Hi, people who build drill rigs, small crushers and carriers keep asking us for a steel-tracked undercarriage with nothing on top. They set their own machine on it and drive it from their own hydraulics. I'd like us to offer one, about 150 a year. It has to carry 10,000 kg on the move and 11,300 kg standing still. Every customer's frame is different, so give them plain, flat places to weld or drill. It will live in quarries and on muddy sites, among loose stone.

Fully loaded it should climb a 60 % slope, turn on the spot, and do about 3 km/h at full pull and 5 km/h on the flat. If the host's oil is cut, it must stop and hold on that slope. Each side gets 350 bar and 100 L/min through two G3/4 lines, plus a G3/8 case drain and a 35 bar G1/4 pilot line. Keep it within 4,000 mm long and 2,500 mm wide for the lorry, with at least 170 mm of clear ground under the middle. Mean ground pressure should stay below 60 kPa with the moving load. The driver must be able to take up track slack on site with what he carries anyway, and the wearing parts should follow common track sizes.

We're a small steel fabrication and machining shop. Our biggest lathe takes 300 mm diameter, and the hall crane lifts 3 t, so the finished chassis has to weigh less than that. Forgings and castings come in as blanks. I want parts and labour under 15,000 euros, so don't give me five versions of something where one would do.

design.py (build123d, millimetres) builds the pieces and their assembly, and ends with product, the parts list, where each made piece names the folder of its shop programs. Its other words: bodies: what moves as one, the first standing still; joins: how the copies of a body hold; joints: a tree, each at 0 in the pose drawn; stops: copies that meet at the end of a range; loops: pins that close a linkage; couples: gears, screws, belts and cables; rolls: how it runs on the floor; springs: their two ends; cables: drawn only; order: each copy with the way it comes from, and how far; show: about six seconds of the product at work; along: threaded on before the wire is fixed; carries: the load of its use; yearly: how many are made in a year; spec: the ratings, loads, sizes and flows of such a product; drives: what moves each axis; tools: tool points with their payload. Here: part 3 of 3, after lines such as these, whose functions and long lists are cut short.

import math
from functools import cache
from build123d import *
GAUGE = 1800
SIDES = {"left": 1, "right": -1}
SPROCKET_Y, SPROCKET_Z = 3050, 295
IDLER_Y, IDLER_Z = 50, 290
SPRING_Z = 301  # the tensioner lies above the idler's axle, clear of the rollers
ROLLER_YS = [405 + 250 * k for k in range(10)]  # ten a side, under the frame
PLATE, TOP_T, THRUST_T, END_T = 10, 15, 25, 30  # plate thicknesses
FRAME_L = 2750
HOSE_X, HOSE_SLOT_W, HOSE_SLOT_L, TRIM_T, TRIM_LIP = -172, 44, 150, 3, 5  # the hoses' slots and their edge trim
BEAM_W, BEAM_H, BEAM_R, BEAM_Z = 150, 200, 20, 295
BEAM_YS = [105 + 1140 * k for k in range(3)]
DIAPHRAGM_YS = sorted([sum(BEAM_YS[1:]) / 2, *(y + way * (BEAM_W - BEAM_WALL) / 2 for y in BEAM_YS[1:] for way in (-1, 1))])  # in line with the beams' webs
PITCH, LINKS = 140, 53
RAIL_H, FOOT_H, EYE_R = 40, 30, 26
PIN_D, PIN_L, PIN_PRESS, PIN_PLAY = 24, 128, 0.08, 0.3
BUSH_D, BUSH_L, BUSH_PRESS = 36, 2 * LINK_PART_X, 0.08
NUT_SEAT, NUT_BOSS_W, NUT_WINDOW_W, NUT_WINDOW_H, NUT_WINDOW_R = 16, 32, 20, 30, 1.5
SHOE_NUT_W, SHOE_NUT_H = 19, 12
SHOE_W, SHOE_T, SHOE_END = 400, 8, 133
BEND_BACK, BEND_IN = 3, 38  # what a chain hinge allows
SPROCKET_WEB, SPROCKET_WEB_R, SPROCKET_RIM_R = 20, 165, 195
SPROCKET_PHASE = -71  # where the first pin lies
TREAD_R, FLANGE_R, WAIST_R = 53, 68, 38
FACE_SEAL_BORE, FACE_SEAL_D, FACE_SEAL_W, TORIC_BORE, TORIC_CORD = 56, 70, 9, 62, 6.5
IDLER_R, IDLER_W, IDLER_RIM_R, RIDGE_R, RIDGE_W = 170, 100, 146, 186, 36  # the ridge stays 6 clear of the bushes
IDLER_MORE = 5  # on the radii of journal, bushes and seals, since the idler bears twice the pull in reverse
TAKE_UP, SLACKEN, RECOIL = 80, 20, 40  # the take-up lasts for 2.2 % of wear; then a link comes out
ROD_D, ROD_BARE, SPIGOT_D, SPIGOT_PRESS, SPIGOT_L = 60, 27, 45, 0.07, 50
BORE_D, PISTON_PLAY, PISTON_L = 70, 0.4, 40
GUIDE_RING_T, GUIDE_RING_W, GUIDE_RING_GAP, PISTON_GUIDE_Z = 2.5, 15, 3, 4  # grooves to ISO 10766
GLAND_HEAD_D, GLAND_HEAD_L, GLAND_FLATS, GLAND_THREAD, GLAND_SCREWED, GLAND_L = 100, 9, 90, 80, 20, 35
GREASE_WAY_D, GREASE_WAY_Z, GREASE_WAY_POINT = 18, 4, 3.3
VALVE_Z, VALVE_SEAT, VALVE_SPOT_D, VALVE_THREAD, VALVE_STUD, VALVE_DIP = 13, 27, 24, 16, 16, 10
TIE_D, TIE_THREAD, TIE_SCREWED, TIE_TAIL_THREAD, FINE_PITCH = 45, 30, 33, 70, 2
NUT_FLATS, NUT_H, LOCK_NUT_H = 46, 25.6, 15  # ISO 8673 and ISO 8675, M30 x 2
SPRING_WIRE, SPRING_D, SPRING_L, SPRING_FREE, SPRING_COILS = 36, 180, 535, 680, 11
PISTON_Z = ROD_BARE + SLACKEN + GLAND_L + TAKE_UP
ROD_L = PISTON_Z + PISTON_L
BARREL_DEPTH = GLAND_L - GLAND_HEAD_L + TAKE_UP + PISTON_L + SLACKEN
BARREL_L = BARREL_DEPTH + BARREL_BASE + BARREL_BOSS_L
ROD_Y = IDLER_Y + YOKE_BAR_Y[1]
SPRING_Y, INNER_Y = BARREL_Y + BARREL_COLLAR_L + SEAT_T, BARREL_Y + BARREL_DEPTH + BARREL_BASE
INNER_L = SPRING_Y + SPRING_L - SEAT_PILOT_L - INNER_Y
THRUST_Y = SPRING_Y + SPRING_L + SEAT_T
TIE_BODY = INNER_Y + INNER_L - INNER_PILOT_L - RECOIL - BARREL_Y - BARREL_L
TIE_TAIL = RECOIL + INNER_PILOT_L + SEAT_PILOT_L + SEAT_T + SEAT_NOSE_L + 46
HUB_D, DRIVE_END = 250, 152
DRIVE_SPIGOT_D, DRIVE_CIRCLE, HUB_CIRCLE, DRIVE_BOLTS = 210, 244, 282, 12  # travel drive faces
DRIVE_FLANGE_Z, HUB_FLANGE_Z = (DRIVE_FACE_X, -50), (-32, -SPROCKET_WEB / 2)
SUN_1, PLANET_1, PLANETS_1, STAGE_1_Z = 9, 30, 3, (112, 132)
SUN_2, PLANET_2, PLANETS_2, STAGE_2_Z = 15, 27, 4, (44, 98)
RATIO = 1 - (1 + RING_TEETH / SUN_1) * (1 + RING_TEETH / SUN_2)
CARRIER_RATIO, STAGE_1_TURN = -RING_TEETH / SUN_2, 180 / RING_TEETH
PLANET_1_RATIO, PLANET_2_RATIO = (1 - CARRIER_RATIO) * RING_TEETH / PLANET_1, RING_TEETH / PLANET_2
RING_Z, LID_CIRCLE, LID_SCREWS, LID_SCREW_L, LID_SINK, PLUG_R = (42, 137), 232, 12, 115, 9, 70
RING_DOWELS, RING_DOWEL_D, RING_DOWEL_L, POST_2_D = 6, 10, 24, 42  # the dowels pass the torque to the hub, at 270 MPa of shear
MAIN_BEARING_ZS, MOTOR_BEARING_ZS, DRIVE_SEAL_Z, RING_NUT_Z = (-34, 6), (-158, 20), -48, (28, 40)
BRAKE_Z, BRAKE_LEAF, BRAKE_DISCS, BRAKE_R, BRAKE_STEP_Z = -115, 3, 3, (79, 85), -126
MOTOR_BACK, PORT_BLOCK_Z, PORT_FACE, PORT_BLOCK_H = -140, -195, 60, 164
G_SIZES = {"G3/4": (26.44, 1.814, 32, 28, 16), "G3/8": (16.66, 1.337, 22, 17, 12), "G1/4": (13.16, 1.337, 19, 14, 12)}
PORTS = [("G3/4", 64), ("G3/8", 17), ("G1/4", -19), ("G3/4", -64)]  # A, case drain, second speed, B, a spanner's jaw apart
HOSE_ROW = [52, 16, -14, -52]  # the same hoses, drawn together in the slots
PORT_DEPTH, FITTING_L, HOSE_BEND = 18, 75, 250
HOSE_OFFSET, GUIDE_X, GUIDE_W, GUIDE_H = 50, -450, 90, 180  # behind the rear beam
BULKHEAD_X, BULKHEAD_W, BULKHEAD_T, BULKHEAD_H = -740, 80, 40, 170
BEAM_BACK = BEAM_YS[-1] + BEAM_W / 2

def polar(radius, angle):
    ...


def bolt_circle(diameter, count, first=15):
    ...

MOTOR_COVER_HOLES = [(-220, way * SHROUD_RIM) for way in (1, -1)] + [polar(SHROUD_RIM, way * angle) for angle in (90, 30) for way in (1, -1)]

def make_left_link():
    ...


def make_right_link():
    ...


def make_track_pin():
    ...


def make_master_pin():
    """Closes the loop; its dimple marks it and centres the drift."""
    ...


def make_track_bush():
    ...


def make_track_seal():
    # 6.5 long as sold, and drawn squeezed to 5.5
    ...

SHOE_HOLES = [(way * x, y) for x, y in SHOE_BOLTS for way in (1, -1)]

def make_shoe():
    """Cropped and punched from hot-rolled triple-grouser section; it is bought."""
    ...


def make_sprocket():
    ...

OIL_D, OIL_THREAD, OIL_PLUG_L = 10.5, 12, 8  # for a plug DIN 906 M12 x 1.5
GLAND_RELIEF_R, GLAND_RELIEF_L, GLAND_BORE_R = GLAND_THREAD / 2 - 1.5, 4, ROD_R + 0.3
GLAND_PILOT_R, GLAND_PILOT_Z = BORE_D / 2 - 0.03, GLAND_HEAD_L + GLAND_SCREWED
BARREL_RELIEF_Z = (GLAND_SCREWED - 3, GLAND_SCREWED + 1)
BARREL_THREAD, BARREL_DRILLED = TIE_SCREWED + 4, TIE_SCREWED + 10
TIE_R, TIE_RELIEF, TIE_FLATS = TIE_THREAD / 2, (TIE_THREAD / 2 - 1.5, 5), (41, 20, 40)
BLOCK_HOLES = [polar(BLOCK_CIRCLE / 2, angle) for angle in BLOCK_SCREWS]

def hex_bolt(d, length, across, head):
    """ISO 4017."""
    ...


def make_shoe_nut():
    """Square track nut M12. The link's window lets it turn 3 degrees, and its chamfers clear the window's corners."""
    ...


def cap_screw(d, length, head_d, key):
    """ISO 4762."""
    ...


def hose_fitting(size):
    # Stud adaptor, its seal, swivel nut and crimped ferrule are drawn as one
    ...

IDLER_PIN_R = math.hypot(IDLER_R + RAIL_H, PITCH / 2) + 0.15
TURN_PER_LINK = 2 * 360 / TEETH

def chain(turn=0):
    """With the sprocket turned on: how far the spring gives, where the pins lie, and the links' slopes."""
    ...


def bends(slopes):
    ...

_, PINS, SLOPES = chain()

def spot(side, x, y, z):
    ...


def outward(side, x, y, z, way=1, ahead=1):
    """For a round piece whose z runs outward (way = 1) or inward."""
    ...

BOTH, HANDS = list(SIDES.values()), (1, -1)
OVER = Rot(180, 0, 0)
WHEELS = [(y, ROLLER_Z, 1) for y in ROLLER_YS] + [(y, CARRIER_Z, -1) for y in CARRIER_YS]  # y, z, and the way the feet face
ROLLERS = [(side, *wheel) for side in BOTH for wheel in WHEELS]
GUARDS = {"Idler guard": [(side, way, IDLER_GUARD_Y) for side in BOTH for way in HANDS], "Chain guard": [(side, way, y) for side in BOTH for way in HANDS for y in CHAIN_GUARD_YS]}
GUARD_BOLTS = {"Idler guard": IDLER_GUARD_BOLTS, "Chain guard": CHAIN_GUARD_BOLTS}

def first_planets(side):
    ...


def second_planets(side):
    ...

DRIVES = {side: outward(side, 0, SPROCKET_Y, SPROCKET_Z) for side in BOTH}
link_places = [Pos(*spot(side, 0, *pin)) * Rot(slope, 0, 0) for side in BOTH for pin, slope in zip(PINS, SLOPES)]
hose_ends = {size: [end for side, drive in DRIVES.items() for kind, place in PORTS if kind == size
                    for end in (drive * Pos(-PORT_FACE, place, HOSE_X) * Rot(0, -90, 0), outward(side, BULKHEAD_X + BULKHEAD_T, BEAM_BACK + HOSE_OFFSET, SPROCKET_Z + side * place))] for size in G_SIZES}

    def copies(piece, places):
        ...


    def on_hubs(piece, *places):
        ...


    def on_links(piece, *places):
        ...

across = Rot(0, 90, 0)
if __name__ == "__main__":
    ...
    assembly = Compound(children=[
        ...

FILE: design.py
        *on_hubs(make_sprocket()),  # Sprocket
        *on_hubs(cap_screw(14, 40, 21, 12), *[Pos(x, y, SPROCKET_WEB / 2) for x, y in bolt_circle(HUB_CIRCLE, DRIVE_BOLTS)]),  # Sprocket screw
        *copies(hose_fitting("G3/4"), hose_ends["G3/4"]),  # Working fitting
        *copies(hose_fitting("G3/8"), hose_ends["G3/8"]),  # Drain fitting
        *copies(hose_fitting("G1/4"), hose_ends["G1/4"]),  # Pilot fitting
        *on_links(make_left_link()),  # Left link
        *on_links(make_right_link()),  # Right link
        *on_links(make_track_bush(), Pos(0, PITCH, 0) * across),  # Track bush
        *copies(make_track_pin(), [link * across for k, link in enumerate(link_places) if k % LINKS]),  # Track pin
        *copies(make_master_pin(), [outward(side, 0, *PINS[0]) for side in BOTH]),  # Master pin
        *on_links(make_track_seal(), *[Rot(0, way * 90, 0) * Pos(0, 0, BUSH_L / 2) for way in HANDS]),  # Track seal
        *on_links(make_shoe()),  # Shoe
        *on_links(hex_bolt(12, 40, 18, 7.5), *[Pos(x, y, -FOOT_H - SHOE_T) * OVER for x, y in SHOE_HOLES]),  # Shoe bolt
        *on_links(make_shoe_nut(), *[Pos(x, y, -NUT_SEAT) for x, y in SHOE_HOLES]),  # Shoe nut
    ])


# ================================================================ the product
X, Y, Z = [1, 0, 0], [0, 1, 0], [0, 0, 1]
S355, C45, ALLOY, BRONZE = "structural steel S355", "steel C45", "alloy steel 42CrMo4", "phosphor bronze"
PAINT, BLACKENED = "#16181a paint", "blackened steel"
TRAVEL_DRIVE = "travel drive: two-speed axial piston motor 62 cm3 350 bar, spring brake 16000 N m, planetary gearbox 47.5:1, 14800 N m"


def share(name, each, index):
    """The copies of a piece that belong to the index-th side, wheel or link, if each has so many."""
    return [f"{name}-{each * index + k + 1}" for k in range(each)]


def one(name, index):
    return f"{name}-{index + 1}"


def against(way):
    return [-v for v in way]


def put(copies, way=None, travel=None):
    return {"put": copies, **({"from": way, "travel": travel} if way else {})}


def thread(male, d, pitch, start, end):
    return {"male": male, "d": d, "pitch": pitch, "from": list(start), "to": list(end)}


def tapped(d, pitch, places, z0, z1):
    return [thread(False, d, pitch, (x, y, z0), (x, y, z1)) for x, y in places]


def made(name, material, finish=PAINT, **more):
    return {name: {"folder": name.lower().replace(" ", "_"), "material": material, "finish": finish, **more}}


def drive_part(grams, finish="steel", **more):
    return {"bought": TRAVEL_DRIVE, "material": "steel", "finish": finish, "grams": grams, **more}


def fitting_part(size, grams):
    d, pitch, _, hose, stud = G_SIZES[size]
    return {"bought": f"swivel hose fitting {size} male, for {hose} mm hose, 350 bar", "material": "steel", "finish": "zinc steel", "grams": grams, "threads": [thread(True, d, pitch, (0, 0, 0), (0, 0, -stud))]}


def seal_parts(kind, more, grams):
    name = f"metal face seal {FACE_SEAL_BORE + 2 * more} x {FACE_SEAL_D + 2 * more} x {2 * FACE_SEAL_W} with torics {TORIC_BORE + 2 * more} x {TORIC_CORD}"
    return {f"{kind} {half} {part}": {"bought": name, "material": material, "finish": finish, "grams": mass} for half in ("turning", "fixed")
            for part, material, finish, mass in (("seal ring", "cast iron", "steel", grams), ("toric", "rubber NBR", "black rubber", 9))}


def guide_part(bore):
    return {"bought": f"split guide ring {bore:g} x {bore + 2 * GUIDE_RING_T:g} x {GUIDE_RING_W}", "material": "acetal (POM)", "finish": "grey plastic", "grams": 10}


def nut_part(standard, height, grams):
    return {"bought": f"hexagon nut {standard} M30x2", "material": "steel", "finish": BLACKENED, "grams": grams, "threads": tapped(TIE_THREAD, FINE_PITCH, [(0, 0)], 0, height)}


def trim_part(thickness, grams):
    return {"bought": f"rubber edge trim for {thickness} mm plate", "material": "rubber EPDM", "finish": "black rubber", "grams": grams}


NUT_THREAD = (170, 2, (0, 0, RING_NUT_Z[1]), (0, 0, RING_NUT_Z[0]))
pieces = {
    **{name: piece for name in ("Cross beam", "Outer wall", "Inner wall", "Top plate", "Mouth doubler", "Roller strip", "Inner roller strip", "Mouth tie", "Spring trough", "Guide rail", "Mouth rib", "Thrust wall", "Thrust rib",
                                "Diaphragm", "Beam floor", "Middle floor", "Tail floor", "End plate", "End gusset", "Drive plate", "Motor shroud", "Motor cover", "Hose guide", "Bulkhead", "Hose cover", "Hose cover shelf",
                                "Idler guard foot", "Chain guard foot", "Idler guard", "Chain guard", "Guard gusset")
       for piece in made(name, S355).values()},
    **made("Roller half", C45), **made("Roller spigot half", C45), **made("Roller cover", C45), **made("Roller shaft", ALLOY, BLACKENED), **made("Roller bush", BRONZE, "bronze"),
    **made("Idler", ALLOY), **made("Idler shaft", ALLOY, BLACKENED), **made("Idler bush", BRONZE, "bronze"), **made("Slide block", C45), **made("Yoke", ALLOY), **made("Sprocket", ALLOY),
    **made("Piston rod", C45, "chrome"), **made("Front seat", C45), **made("Rear seat", C45), **made("Recoil spring", "spring steel"), **made("Inner spring", "spring steel"),
    **made("Gland", C45, threads=[thread(True, GLAND_THREAD, FINE_PITCH, (0, 0, GLAND_PILOT_Z), (0, 0, GLAND_HEAD_L + GLAND_RELIEF_L))]),
    **made("Grease cylinder", C45, threads=[*tapped(TIE_THREAD, FINE_PITCH, [(0, 0)], BARREL_L, BARREL_L - BARREL_THREAD), *tapped(GLAND_THREAD, FINE_PITCH, [(0, 0)], 0, BARREL_RELIEF_Z[0])]),
    **made("Tie rod", ALLOY, BLACKENED, threads=[thread(True, TIE_THREAD, FINE_PITCH, (0, 0, start), (0, 0, end)) for start, end in ((-TIE_SCREWED, -TIE_RELIEF[1]), (TIE_BODY + TIE_TAIL, TIE_BODY + TIE_TAIL - TIE_TAIL_THREAD))]),
    **made("Left link", ALLOY), **made("Right link", ALLOY),
    "Shoe": {"bought": "triple-grouser track shoe 400 mm for 140 mm pitch, bolts 99 x 72 x 46, rolled boron steel, 42 HRC", "material": "steel", "finish": PAINT, "grams": 5350},
    **made("Track pin", ALLOY, BLACKENED), **made("Master pin", ALLOY, BLACKENED), **made("Track bush", "case-hardening steel 16MnCr5", BLACKENED),
    "Track seal": {"bought": "track seal 24 x 36 x 6.5, polyurethane", "material": "TPU", "finish": "black rubber", "grams": 4},
    **seal_parts("Roller", 0, 54), **seal_parts("Idler", IDLER_MORE, 62),
    "Shaft pin": {"bought": "spring pin ISO 8752 8 x 30", "material": "spring steel", "finish": BLACKENED, "grams": 7},
    "Circlip": {"bought": "circlip DIN 471 35 x 1.5", "material": "spring steel", "finish": BLACKENED, "grams": 4, "flexible": True},
    "Rod seal": {"bought": "piston U-cup 70 x 60 x 8, polyurethane 95 Shore A, 500 bar with back-up ring", "material": "TPU", "finish": "blue plastic", "grams": 9},
    "Back-up ring": {"bought": "back-up ring 70 x 60 x 2, polyester elastomer 63 Shore D", "material": "TPE", "finish": "black plastic", "grams": 2},
    "Wiper": {"bought": "rod wiper 60 x 68 x 5, polyurethane", "material": "TPU", "finish": "blue plastic", "grams": 4},
    "Piston guide ring": guide_part(BORE_D - 2 * GUIDE_RING_T), "Rod guide ring": guide_part(ROD_D), "Shaft seal": {"bought": "ORING 30x2.5", "material": "rubber NBR"},
    "Oil plug": {"bought": "taper plug DIN 906 M12x1.5", "material": "steel", "finish": BLACKENED, "grams": 5, "threads": [thread(True, 12, 1.5, (0, 0, 0), (0, 0, -OIL_PLUG_L))]},
    "Grease valve": {"bought": "track adjuster grease valve M16x1.5", "material": "steel", "finish": "zinc steel", "grams": 150, "threads": [thread(True, VALVE_THREAD, 1.5, (0, 0, 0), (0, 0, -VALVE_STUD))]},
    # Screws and nuts are class 10.9, tightened to torque with thread locker; shoe bolts are track bolts of class 12.9
    **{name: {"bought": standard, "finish": BLACKENED} for name, standard in (
        ("Guard screw", "ISO4762 M12x25"), ("Yoke screw", "ISO4762 M12x35"), ("Drive screw", "ISO4762 M16x45"), ("Sprocket screw", "ISO4762 M14x40"),
        ("Motor cover screw", "ISO4762 M8x20"), ("Hose cover screw", "ISO4762 M8x20"))},
    "Spring nut": nut_part("ISO 8673", NUT_H, 225), "Lock nut": nut_part("ISO 8675", LOCK_NUT_H, 130),
    **{name: {"bought": standard, "finish": PAINT} for name, standard in (("Roller bolt", "ISO4017 M14x30"), ("Shoe bolt", "ISO4017 M12x40"))},
    "Shoe nut": {"bought": "square track nut M12, 19 across, class 12", "material": "steel", "finish": PAINT, "grams": 22, "threads": tapped(12, 1.75, [(0, 0)], 0, SHOE_NUT_H)},
    "Working fitting": fitting_part("G3/4", 380), "Drain fitting": fitting_part("G3/8", 160), "Pilot fitting": fitting_part("G1/4", 110),
    "End plate trim": trim_part(END_T, 65), "Guide trim": trim_part(PLATE, 35),
    "Drive casing": drive_part(26200, PAINT, threads=[*tapped(16, 2, bolt_circle(DRIVE_CIRCLE, DRIVE_BOLTS), *DRIVE_FLANGE_Z), *tapped(10, 1.5, BLOCK_HOLES, MOTOR_BACK, MOTOR_BACK + 22), thread(True, *NUT_THREAD)]),
    "Port block": drive_part(7500, PAINT, threads=[thread(False, *G_SIZES[size][:2], (-PORT_FACE, place, HOSE_X), (PORT_DEPTH - PORT_FACE, place, HOSE_X)) for size, place in PORTS]),
    "Drive hub": drive_part(12800, PAINT, threads=[*tapped(14, 2, bolt_circle(HUB_CIRCLE, DRIVE_BOLTS), *reversed(HUB_FLANGE_Z)), *tapped(8, 1.25, bolt_circle(LID_CIRCLE, LID_SCREWS), RING_Z[0], RING_Z[0] - 18)]),
    "Ring gear": drive_part(10600, PAINT), "Drive cover": drive_part(5100, PAINT, threads=tapped(16, 1.5, bolt_circle(2 * PLUG_R, 2, 30), DRIVE_END, RING_Z[1])),
    "Cover screw": drive_part(50, PAINT, threads=[thread(True, 8, 1.25, (0, 0, 28 - LID_SCREW_L), (0, 0, -LID_SCREW_L))]), "Cover plug": drive_part(17, PAINT, threads=[thread(True, 16, 1.5, (0, 0, 0), (0, 0, -12))]),
    "Port block screw": drive_part(28, PAINT, threads=[thread(True, 10, 1.5, (0, 0, 0), (0, 0, -25))]),
    "Motor rotor": drive_part(5900), "Swash plate": drive_part(1800), "Valve plate": drive_part(260, "bronze"), "Motor seal": drive_part(10, "black rubber"),
    "Motor bearing inner": drive_part(45), "Motor bearing outer": drive_part(85), "Main bearing inner": drive_part(700), "Main bearing outer": drive_part(950),
    "Ring nut": drive_part(390, threads=[thread(False, *NUT_THREAD)]), "Casing seal ring": drive_part(550), "Hub seal ring": drive_part(550),
    "Brake spring": drive_part(310), "Brake piston": drive_part(1700), "Brake plate": drive_part(240), "Brake disc": drive_part(190, "bronze"),
    "Small brake seal": drive_part(4, "black rubber"), "Large brake seal": drive_part(5, "black rubber"), "Ring dowel": drive_part(15),
    "First sun": drive_part(270), "First planet": drive_part(810), "Planet carrier": drive_part(1900), "Second sun": drive_part(710), "Second planet": drive_part(1550),
}
# How many of each part one travel drive has, by what they turn with.
DRIVE_FIXED = {"Drive casing": 1, "Port block": 1, "Valve plate": 1, "Swash plate": 1, "Motor bearing outer": 2, "Motor seal": 1, "Brake spring": 1, "Brake piston": 1, "Small brake seal": 1, "Large brake seal": 1,
               "Brake plate": BRAKE_DISCS + 1, "Main bearing inner": 2, "Ring nut": 1, "Casing seal ring": 1, "Port block screw": len(BLOCK_HOLES)}
DRIVE_HUB = {"Drive hub": 1, "Ring gear": 1, "Ring dowel": RING_DOWELS, "Drive cover": 1, "Cover screw": LID_SCREWS, "Cover plug": 2, "Main bearing outer": 2, "Hub seal ring": 1}
DRIVE_ROTOR = {"Motor rotor": 1, "Motor bearing inner": 2, "Brake disc": BRAKE_DISCS, "First sun": 1}
DRIVE_CARRIER = {"Planet carrier": 1, "Second sun": 1}
DRIVE_OTHERS = {"First planet": PLANETS_1, "Second planet": PLANETS_2}

bodies, joints, joins, couples, stops, loops, springs, order = {"frame": ["Cross beam-1"]}, [], [], [], [], [], [], []


def of_side(parts, index):
    return [copy for name, each in parts.items() for copy in share(name, each, index)]


def add_joint(name, on, copies, at, kind="hinge", axis=X, moves=None, **more):
    bodies[moves or name] = copies
    joints.append({"name": name, "type": kind, "on": on, "moves": moves or name, "at": [round(v, 3) for v in at], "axis": axis, **more})


def join(how, first, others):
    joins.extend([first, other, how] for other in others)


def side_frame(index, side):
    """MAG fillet welds throughout, with a gauge in the mouth. The rails have a leg of 7 on both sides; the diaphragms are welded to walls and top plate from below, before the floors go in."""
    out, rails, webs = [side, 0, 0], share("Guide rail", 4, index), [one("Thrust wall", index), *share("Diaphragm", len(DIAPHRAGM_YS), index)]
    outer, inner, top, end, plate, shroud, doubler, strip, inner_strip, tie, trough, floor = (one(name, index) for name in (
        "Outer wall", "Inner wall", "Top plate", "End plate", "Drive plate", "Motor shroud", "Mouth doubler", "Roller strip", "Inner roller strip", "Mouth tie", "Spring trough", "Tail floor"))
    ribs, thrust_ribs, gussets = share("Mouth rib", 2, index), share("Thrust rib", 2, index), share("End gusset", 2, index)
    floors = [one("Beam floor", 2 * index), *share("Middle floor", 2, index), one("Beam floor", 2 * index + 1), floor]
    join("weld", outer, [*rails[:2], *ribs, *webs, *thrust_ribs, top, trough, *floors, strip, end])
    join("weld", inner, [*rails[2:], *webs, *thrust_ribs, top, trough, *floors, inner_strip, end, *gussets, *share("Cross beam", len(BEAM_YS), 0)])
    join("weld", webs[0], [*thrust_ribs, top])
    join("weld", tie, [strip, inner_strip])
    for bay_floor, *cross_plates in zip(floors, webs[1:], [*webs[2:], end]):
        join("weld", bay_floor, cross_plates)
    join("weld", top, [*webs[1:], doubler, end])
    join("weld", end, [plate, shroud, *gussets])
    join("weld", plate, [shroud])
    join("weld", one("Cross beam", len(BEAM_YS) - 1), [one("Hose guide", index), one("Bulkhead", index)])
    join("snap", one("End plate trim", index), [end])
    join("snap", one("Guide trim", index), [one("Hose guide", index)])
    return {"group": f"side frame {index + 1}", "steps": [
        put([inner]), put(rails[2:], out, 50), put(webs, out, 50), put(thrust_ribs, out, 250),
        {"group": f"outer wall {index + 1}", "steps": [put([outer]), put(rails[:2], against(out), 50), put(ribs, out, 20)]}, put([f"@outer wall {index + 1}"], out, 100),
        put([top], Z, 50), put([doubler], Z, 30), put([end], Y, 50), put([trough, *floors], against(Z), 100), put([strip, inner_strip], against(Z), 50), put([tie], against(Z), 30),
        put(gussets, against(out), 80), put([plate], Y, 50), put([shroud], Y, 450)]}

def wheel(kind, index, side, rims, ends, pin_way):
    """Bushes, shaft, seals and ends of a roller or idler: what turns, what stands still, and the steps that build it."""
    axle = index + len(ROLLERS) * (kind == "Idler")
    out, shaft, stopper = [side, 0, 0], one(f"{kind} shaft", index), one("Oil plug", axle)
    rings, clips, pins = (share(name, 2, axle) for name in ("Shaft seal", "Circlip", "Shaft pin"))
    bushes, turning, fixed, turning_torics, fixed_torics = (share(f"{kind} {name}", 2, index) for name in ("bush", "turning seal ring", "fixed seal ring", "turning toric", "fixed toric"))
    steps = [put([bushes[0]], out, 80), put([bushes[1]], against(out), 80), put([shaft], out, 220)]
    for k, way in enumerate((out, against(out))):
        join("press", rims[-k], [bushes[k]])
        join("snap", turning_torics[k], [rims[-k]])  # a toric is pushed past its housing's lip
        join("snap", fixed_torics[k], [ends[k]])
        join("press", turning_torics[k], [turning[k]])  # and grips its seal ring all round
        join("press", fixed_torics[k], [fixed[k]])
        join("press", pins[k], [ends[k], shaft])
        join("snap", clips[k], [shaft])
        join("snap", rings[k], [shaft])  # stretched over the stub, it drops into its groove
        steps += [put([turning[k], turning_torics[k], fixed[k], fixed_torics[k]], way, 70), put([rings[k]], way, 35), put([ends[k]], way, 60), put([clips[k]], way, 15)]
    return [*rims, *bushes, *turning, *turning_torics], [shaft, stopper, *fixed, *fixed_torics, *rings, *clips, *pins, *ends], [*steps, put(pins, pin_way, 45), put([stopper], out, 20)]


def roller_name(index, k):
    return f"{list(SIDES)[index]} " + (f"roller {k + 1}" if k < len(ROLLER_YS) else f"carrier roller {k + 1 - len(ROLLER_YS)}")


def rollers(index, side):
    steps = []
    for k, (y, z, up) in enumerate(WHEELS):
        axle, name, way = index * len(WHEELS) + k, roller_name(index, k), [0, 0, -up]
        halves = [one("Roller half", axle), one("Roller spigot half", axle)]
        join("weld", halves[0], halves[1:])  # butt weld, preheated
        turning, _, fitting = wheel("Roller", axle, side, halves, share("Roller cover", 2, axle), against(way))
        add_joint(name, "frame", turning, spot(side, 0, y, z))
        steps += [{"group": name, "steps": [put(halves[:1]), put(halves[1:], [-side, 0, 0], 20), *fitting]}, put([f"@{name}"], way, 150), put(share("Roller bolt", 4, axle), way, 40)]
    return steps


def travel_drive(index, name, side):
    out, at = [side, 0, 0], spot(side, 0, SPROCKET_Y, SPROCKET_Z)
    ring_gear, drive, screws = one("Ring gear", index), f"{name} drive", share("Sprocket screw", DRIVE_BOLTS, index)
    add_joint(drive, "frame", [*of_side(DRIVE_HUB, index), one("Sprocket", index), *screws], at, moves=f"{name} sprocket")
    add_joint(f"{name} motor", "frame", of_side(DRIVE_ROTOR, index), at)
    add_joint(f"{name} planet carrier", "frame", of_side(DRIVE_CARRIER, index), at)
    for stage, places, on, ratio in (("First", first_planets(side), f"{name} planet carrier", PLANET_1_RATIO), ("Second", second_planets(side), "frame", PLANET_2_RATIO)):
        for k, (planet, place) in enumerate(zip(share(f"{stage} planet", len(places), index), places)):
            joint = f"{name} {stage.lower()} planet {k + 1}"
            add_joint(joint, on, [planet], (DRIVES[side] * place * Pos(0, 0, (STAGE_1_Z if stage == "First" else STAGE_2_Z)[0] + 10)).position)
            couples.append({"follows": joint, "drive": drive, "ratio": ratio, "between": [planet, ring_gear], "unit": True})
    for joint, stage, count, ratio in ((f"{name} motor", "First", PLANETS_1, RATIO / PLANET_1_RATIO), (f"{name} planet carrier", "Second", PLANETS_2, CARRIER_RATIO / PLANET_2_RATIO)):
        couples.append({"follows": joint, "drive": f"{name} {stage.lower()} planet 1", "ratio": ratio, "between": [one(f"{stage} sun", index), share(f"{stage} planet", count, index)[0]], "unit": True})
    join("press", one("Drive casing", index), of_side({"Swash plate": 1, "Main bearing inner": 2, "Casing seal ring": 1}, index))
    join("press", one("Drive hub", index), of_side({"Main bearing outer": 2, "Hub seal ring": 1, "Ring dowel": RING_DOWELS}, index))
    rear_race, front_race = share("Motor bearing outer", 2, index)
    join("press", one("Port block", index), [one("Valve plate", index), rear_race])
    join("press", one("Drive casing", index), [front_race])
    join("press", one("Motor rotor", index), share("Motor bearing inner", 2, index))
    ends = share("Working fitting", 4, index), share("Drain fitting", 2, index), share("Pilot fitting", 2, index)
    hose_cover, shelves, cover_screws = one("Hose cover", index), share("Hose cover shelf", 2, index), share("Hose cover screw", 4, index)
    join("weld", hose_cover, shelves)
    return [put(of_side(DRIVE_FIXED | DRIVE_HUB | DRIVE_ROTOR | DRIVE_CARRIER | DRIVE_OTHERS, index), out, 350),
            {"put": share("Drive screw", DRIVE_BOLTS, index), "path": [[-side * 200, 0, 0], [0, 450, 0]]},
            put([one("Sprocket", index)], out, 180), put(screws, out, 160),
            {"put": [copy for size in ends for copy in size[::2]], "path": [[0, -25, 0], [-side * 200, 0, 0], [0, 500, 0]]},
            {"put": [copy for size in ends for copy in size[1::2]], "path": [[side * 25, 0, 0], [0, 800, 0]]},
            put([one("Motor cover", index)], against(out), 50), put(share("Motor cover screw", len(MOTOR_COVER_HOLES), index), against(out), 40),
            # The hose cover slides outward, in front of the end plate.
            {"group": f"{name} hose cover", "steps": [put([hose_cover]), put(shelves, against(Y), 50)]}, put([f"@{name} hose cover"], against(out), 100),
            put(cover_screws[:2], Y, 40), put(cover_screws[2:], against(out), 40)]


def tensioner(index, name, side):
    blocks, screws, coils = share("Slide block", 2, index), share("Yoke screw", 4, index), [one("Recoil spring", index), one("Inner spring", index)]
    idler, yoke, rod, valve, gland, barrel, tie, front, rear, nut, lock = (one(piece, index) for piece in (
        "Idler", "Yoke", "Piston rod", "Grease valve", "Gland", "Grease cylinder", "Tie rod", "Front seat", "Rear seat", "Spring nut", "Lock nut"))
    on_piston, in_gland = [one(piece, index) for piece in ("Piston guide ring", "Back-up ring", "Rod seal")], [one(piece, index) for piece in ("Wiper", "Rod guide ring")]
    turning, fixed, fitting = wheel("Idler", index, side, [idler], blocks, against(Y))
    join("press", rod, [yoke])
    for rings, seat in ((on_piston, rod), (in_gland, gland)):  # each springs into its groove
        joins.extend([piece, seat, "snap"] for piece in rings)
    # The springs' preload of 95 kN holds the pack on its nut, until a stone or a blow pushes harder.
    add_joint(f"{name} recoil", "frame", [barrel, gland, *in_gland, tie, front, nut, lock], spot(side, 0, THRUST_Y, SPRING_Z), "slide", Y, f"{name} spring pack", range=[0, RECOIL], holds_by="load")
    # Grease trapped by the valve holds the adjuster. It stands as for a new chain, and goes forward as that wears.
    add_joint(f"{name} adjuster", f"{name} spring pack", [*fixed, yoke, *screws, rod, *on_piston, valve], spot(side, 0, ROD_Y + PISTON_Z, SPRING_Z), "slide", Y, f"{name} idler carriage", range=[-TAKE_UP, SLACKEN], holds_by="load")
    add_joint(f"{name} idler", f"{name} idler carriage", turning, spot(side, 0, IDLER_Y, IDLER_Z))
    stops.extend({"joint": f"{name} {joint}", "at": at, "between": pair} for joint, at, pair in (
        ("recoil", 0, [nut, rear]), ("recoil", RECOIL, [tie, rear]), ("adjuster", -TAKE_UP, [rod, gland]), ("adjuster", SLACKEN, [rod, barrel])))
    springs.extend({"copy": coil, "from": [f"{name} spring pack", spot(side, 0, y, SPRING_Z)], "to": ["frame", spot(side, 0, y + length, SPRING_Z)]}
                   for coil, y, length in zip(coils, (SPRING_Y, INNER_Y), (SPRING_L, INNER_L)))
    piston = [put([rod]), *[put([piece], Y, PISTON_L + 5) for piece in on_piston]]
    # A press holds the springs at their fitted length while the nuts go on. Idler and pack go in and come out as one unit.
    pack = [put([barrel]), {"group": f"{name} piston", "steps": piston}, put([f"@{name} piston"], against(Y), BARREL_DEPTH),
            {"group": f"{name} gland", "steps": [put([gland]), *[put([piece], against(Y), GLAND_L) for piece in in_gland]]}, put([f"@{name} gland"], against(Y), PISTON_Z),
            put([tie], Y, 40), *[put([piece], Y, SPRING_L + TIE_TAIL) for piece in (front, *reversed(coils))], put([rear], Y, TIE_TAIL), put([nut], Y, 60), put([lock], Y, 30)]
    return [{"group": f"{name} idler", "steps": [put([idler]), *fitting, put([yoke], Y, 140), put(screws, Y, 150), {"group": f"{name} spring pack", "steps": pack}, put([f"@{name} spring pack"], Y, SPIGOT_L + 10)]},
            put([f"@{name} idler"], against(Y), THRUST_Y + TIE_TAIL), put([valve], [round(v, 4) for v in (side * polar(1, VALVE_DIP)[0], 0, -polar(1, VALVE_DIP)[1])], 130)]


def track(index, name, side):
    """Every link is a body of its own. The first one lies in the sprocket's teeth and so turns about its axis."""
    links, shoes, pins, run_nuts, bent = [], [], [], {1: [], -1: []}, bends(SLOPES)
    for k in range(LINKS):
        n, body = index * LINKS + k, f"{name} link {k + 1}"
        left, right, bush, shoe = (one(piece, n) for piece in ("Left link", "Right link", "Track bush", "Shoe"))
        pin = one("Track pin", n - index - 1) if k else one("Master pin", index)
        seals, bolts, nuts = share("Track seal", 2, n), share("Shoe bolt", 4, n), share("Shoe nut", 4, n)
        copies = [left, right, bush, pin, shoe, *seals, *bolts, *nuts]
        if k:
            add_joint(f"{name} pin {k + 1}", f"{name} link {k}", copies, spot(side, 0, *PINS[k]), moves=body, limp=True, range=[round(-BEND_BACK - bent[k], 2), round(BEND_IN - bent[k], 2)])
        else:
            add_joint(f"{name} wrap", "frame", copies, spot(side, 0, SPROCKET_Y, SPROCKET_Z), moves=body, limp=True, range=[-90 - SPROCKET_PHASE, round(90 - SPROCKET_PHASE - TURN_PER_LINK)])
            couples.append({"follows": f"{name} wrap", "drive": f"{name} drive", "ratio": 1, "between": [bush, one("Sprocket", index)]})
        for link, seal in zip((left, right), seals):
            join("press", link, [bush, pin, seal])  # the counterbore grips the seal's rim
        away = [0, *(round(v, 4) for v in polar(1, SLOPES[k] - 90))]
        links += [{"group": body, "steps": [put([bush]), put([left], X, 30), put([right], against(X), 30), put(seals[:1], against(X), 15), put(seals[1:], X, 15)]}, put([f"@{body}"], away, 100)]
        shoes.append([put([shoe], away, 40), put(bolts, away, 50)])
        pins.append(pin)
        run_nuts[1 if away[2] > 0 else -1] += nuts
    loops.append({"between": [f"{name} link {LINKS}", f"{name} link 1"], "at": [round(v, 3) for v in spot(side, 0, *PINS[0])], "axis": X})
    closing = [put(pins[1:], [side, 0, 0], PIN_L + 10), put(pins[:1], [side, 0, 0], PIN_L + 10)]
    closing += [{"put": nuts[k::2], "path": [[way * 50, 0, 0], [0, 0, up * 350]]} for up, nuts in run_nuts.items() for k, way in enumerate(HANDS)]
    # Each shoe covers the lip of the one before, so they go on backward from the sprocket, where the lips lie open.
    return links + closing, [step for k in range(LINKS) for step in shoes[(1 - k) % LINKS]]


def guards():
    steps, gusset, screw = [], 0, 0
    for kind, places in GUARDS.items():
        for k, (side, way, _) in enumerate(places):
            foot, blade, gussets, out = one(f"{kind} foot", k), one(kind, k), share("Guard gusset", 2, gusset), [side * way, 0, 0]
            screws = [one("Guard screw", screw + n) for n in range(len(GUARD_BOLTS[kind]))]
            gusset, screw = gusset + 1, screw + len(screws)
            join("weld", foot, [blade, *gussets])
            join("weld", blade, gussets)
            steps += [{"group": blade.lower(), "steps": [put([foot]), put([blade], against(Z), 20), put(gussets, out, 50)]}, put([f"@{blade.lower()}"], against(Z), 150), put(screws, against(Z), 40)]
    return steps


order += [side_frame(0, 1), put(["@side frame 1"]), put(share("Cross beam", len(BEAM_YS), 0), against(X), 100), side_frame(1, -1), put(["@side frame 2"], against(X), 100),
          put([*share("Hose guide", 2, 0), *share("Bulkhead", 2, 0)], Y, 50), put(share("End plate trim", 2, 0), Y, 40), put(share("Guide trim", 2, 0), X, 30)]
shoe_steps = []
for index, (name, side) in enumerate(SIDES.items()):
    chain_steps, shoeing = track(index, name, side)
    order += [*rollers(index, side), *travel_drive(index, name, side), *tensioner(index, name, side), *chain_steps]
    shoe_steps += shoeing
order += [*guards(), *shoe_steps]


def hose(side, size, place, in_row):
    run_y, bend = BEAM_BACK + HOSE_OFFSET, [(*polar(HOSE_BEND, -angle), *polar(1, -90 - angle)) for angle in (45, 90)]
    way = [(HOSE_X, SPROCKET_Y - PORT_FACE - FITTING_L, place, against(Y)), *[(HOSE_X, y, in_row, against(Y)) for y in (FRAME_L + END_T + TRIM_T, FRAME_L - TRIM_T)],
           *[(HOSE_X - HOSE_BEND + x, run_y + HOSE_BEND + y, in_row, [round(side * dx, 4), round(dy, 4), 0]) for x, y, dx, dy in bend],
           (GUIDE_X - TRIM_T, run_y, in_row, [-side, 0, 0]), (BULKHEAD_X + BULKHEAD_T + FITTING_L, run_y, place, [-side, 0, 0])]
    return {"d": G_SIZES[size][3], "finish": "black rubber", "through": [["frame", spot(side, x, y, SPROCKET_Z + side * z), heading] for x, y, z, heading in way]}


SHOW_STEPS = 12
SHOW_RUN = 42


def running(steps):
    move = {"roll": sum(steps) / 2 * PITCH / SHOW_STEPS}
    for index, (name, step) in enumerate(zip(SIDES, steps)):
        passed, part = divmod(step, SHOW_STEPS)
        give, _, slopes = chain(part * TURN_PER_LINK / SHOW_STEPS)
        turn, run, now, drawn = step * TURN_PER_LINK / SHOW_STEPS, step * PITCH / SHOW_STEPS, bends(slopes), bends(SLOPES)
        move |= {f"{name} drive": turn, f"{name} recoil": give * bool(part), f"{name} idler": math.degrees(run / IDLER_R * (1 - RAIL_H / IDLER_PIN_R))}
        move |= {roller_name(index, k): up * math.degrees(run / TREAD_R) for k, (_, _, up) in enumerate(WHEELS)}
        move |= {f"{name} pin {k + 1}": now[(k + passed) % LINKS] - drawn[k] for k in range(1, LINKS)}
    return {joint: round(value, 4) for joint, value in move.items()}


def show():
    half, poses = SHOW_RUN // 2, [(0, 0)]
    for way, count in (((1, 1), SHOW_RUN), ((-1, -1), half), ((1, -1), half), ((-1, 1), half), ((-1, -1), half)):
        poses += [(poses[-1][0] + k * way[0], poses[-1][1] + k * way[1]) for k in range(1, count + 1)]
    values = [running(pose) for pose in poses]
    driving = [{"move": {joint: value for joint, value in now.items() if value != before[joint]}, "seconds": 0.04, "steady": True} for before, now in zip(values, values[1:])]
    return driving + [{"move": {f"{name} {joint}": value for name in SIDES}, "seconds": 0.4} for joint, travel in (("recoil", RECOIL), ("adjuster", SLACKEN)) for value in (travel, 0)]


product = {
    "name": "Steel crawler undercarriage, 10 t",
    "yearly": 150,
    "pieces": pieces,
    "bodies": bodies,
    "joins": joins,
    "joints": joints,
    "stops": stops,
    "loops": loops,
    "couples": couples,
    "springs": springs,
    # 62 cm3 at 350 bar, through 47.5 to 1 at 90 %: 14,800 N m and 62 kN of pull a side; 100 L/min gives 3 km/h, and 5.1 in the second speed.
    # The torque listed is that of the first speed, and the speed that of the second
    "drives": [{"joint": f"{name} drive", "by": [one("Drive casing", index), one("Motor rotor", index)], "rated": 14800, "peak": 14800, "speed": 347, "brake": True} for index, name in enumerate(SIDES)],
    "tools": [{"on": "Cross beam-2", "at": [0, BEAM_YS[1], BEAM_Z + BEAM_H / 2], "payload_kg": 10000}],
    "carries": [{"on": share("Cross beam", len(BEAM_YS), 0), "newtons": 111000}],
    "rolls": {"along": against(Y), "wheels": []},
    # The supply is the host's oil; nothing on the chassis is electric. Each side has, from its bulkhead to its port block:
    #   A and B, G3/4, 350 bar, 100 L/min, from the host's travel valve: they turn the motor either way and release its spring brake;
    #   case drain, G3/8, 3 bar, to the tank; second speed, G1/4, 35 bar, from the host's pilot valve.
    # The host's stop button cuts the oil: the counterbalance valves shut and both brakes close.
    "cables": [hose(side, *port, in_row) for side in BOTH for port, in_row in zip(PORTS, HOSE_ROW)],  # hoses, crimped into their fittings
    "order": order,
    "show": show(),
    "spec": {
        "grams": 2350000,
        "size": [GAUGE + SHOE_W, 3555, 590],
        "flows": [{"of": "grease", "bar": 440, "in": spot(side, GREASE_WAY_D / 2, ROD_Y + VALVE_Z, SPRING_Z), "out": spot(side, 0, ROD_Y + ROD_L + SLACKEN / 2, SPRING_Z), "bore": 8} for side in BOTH],
    },
}
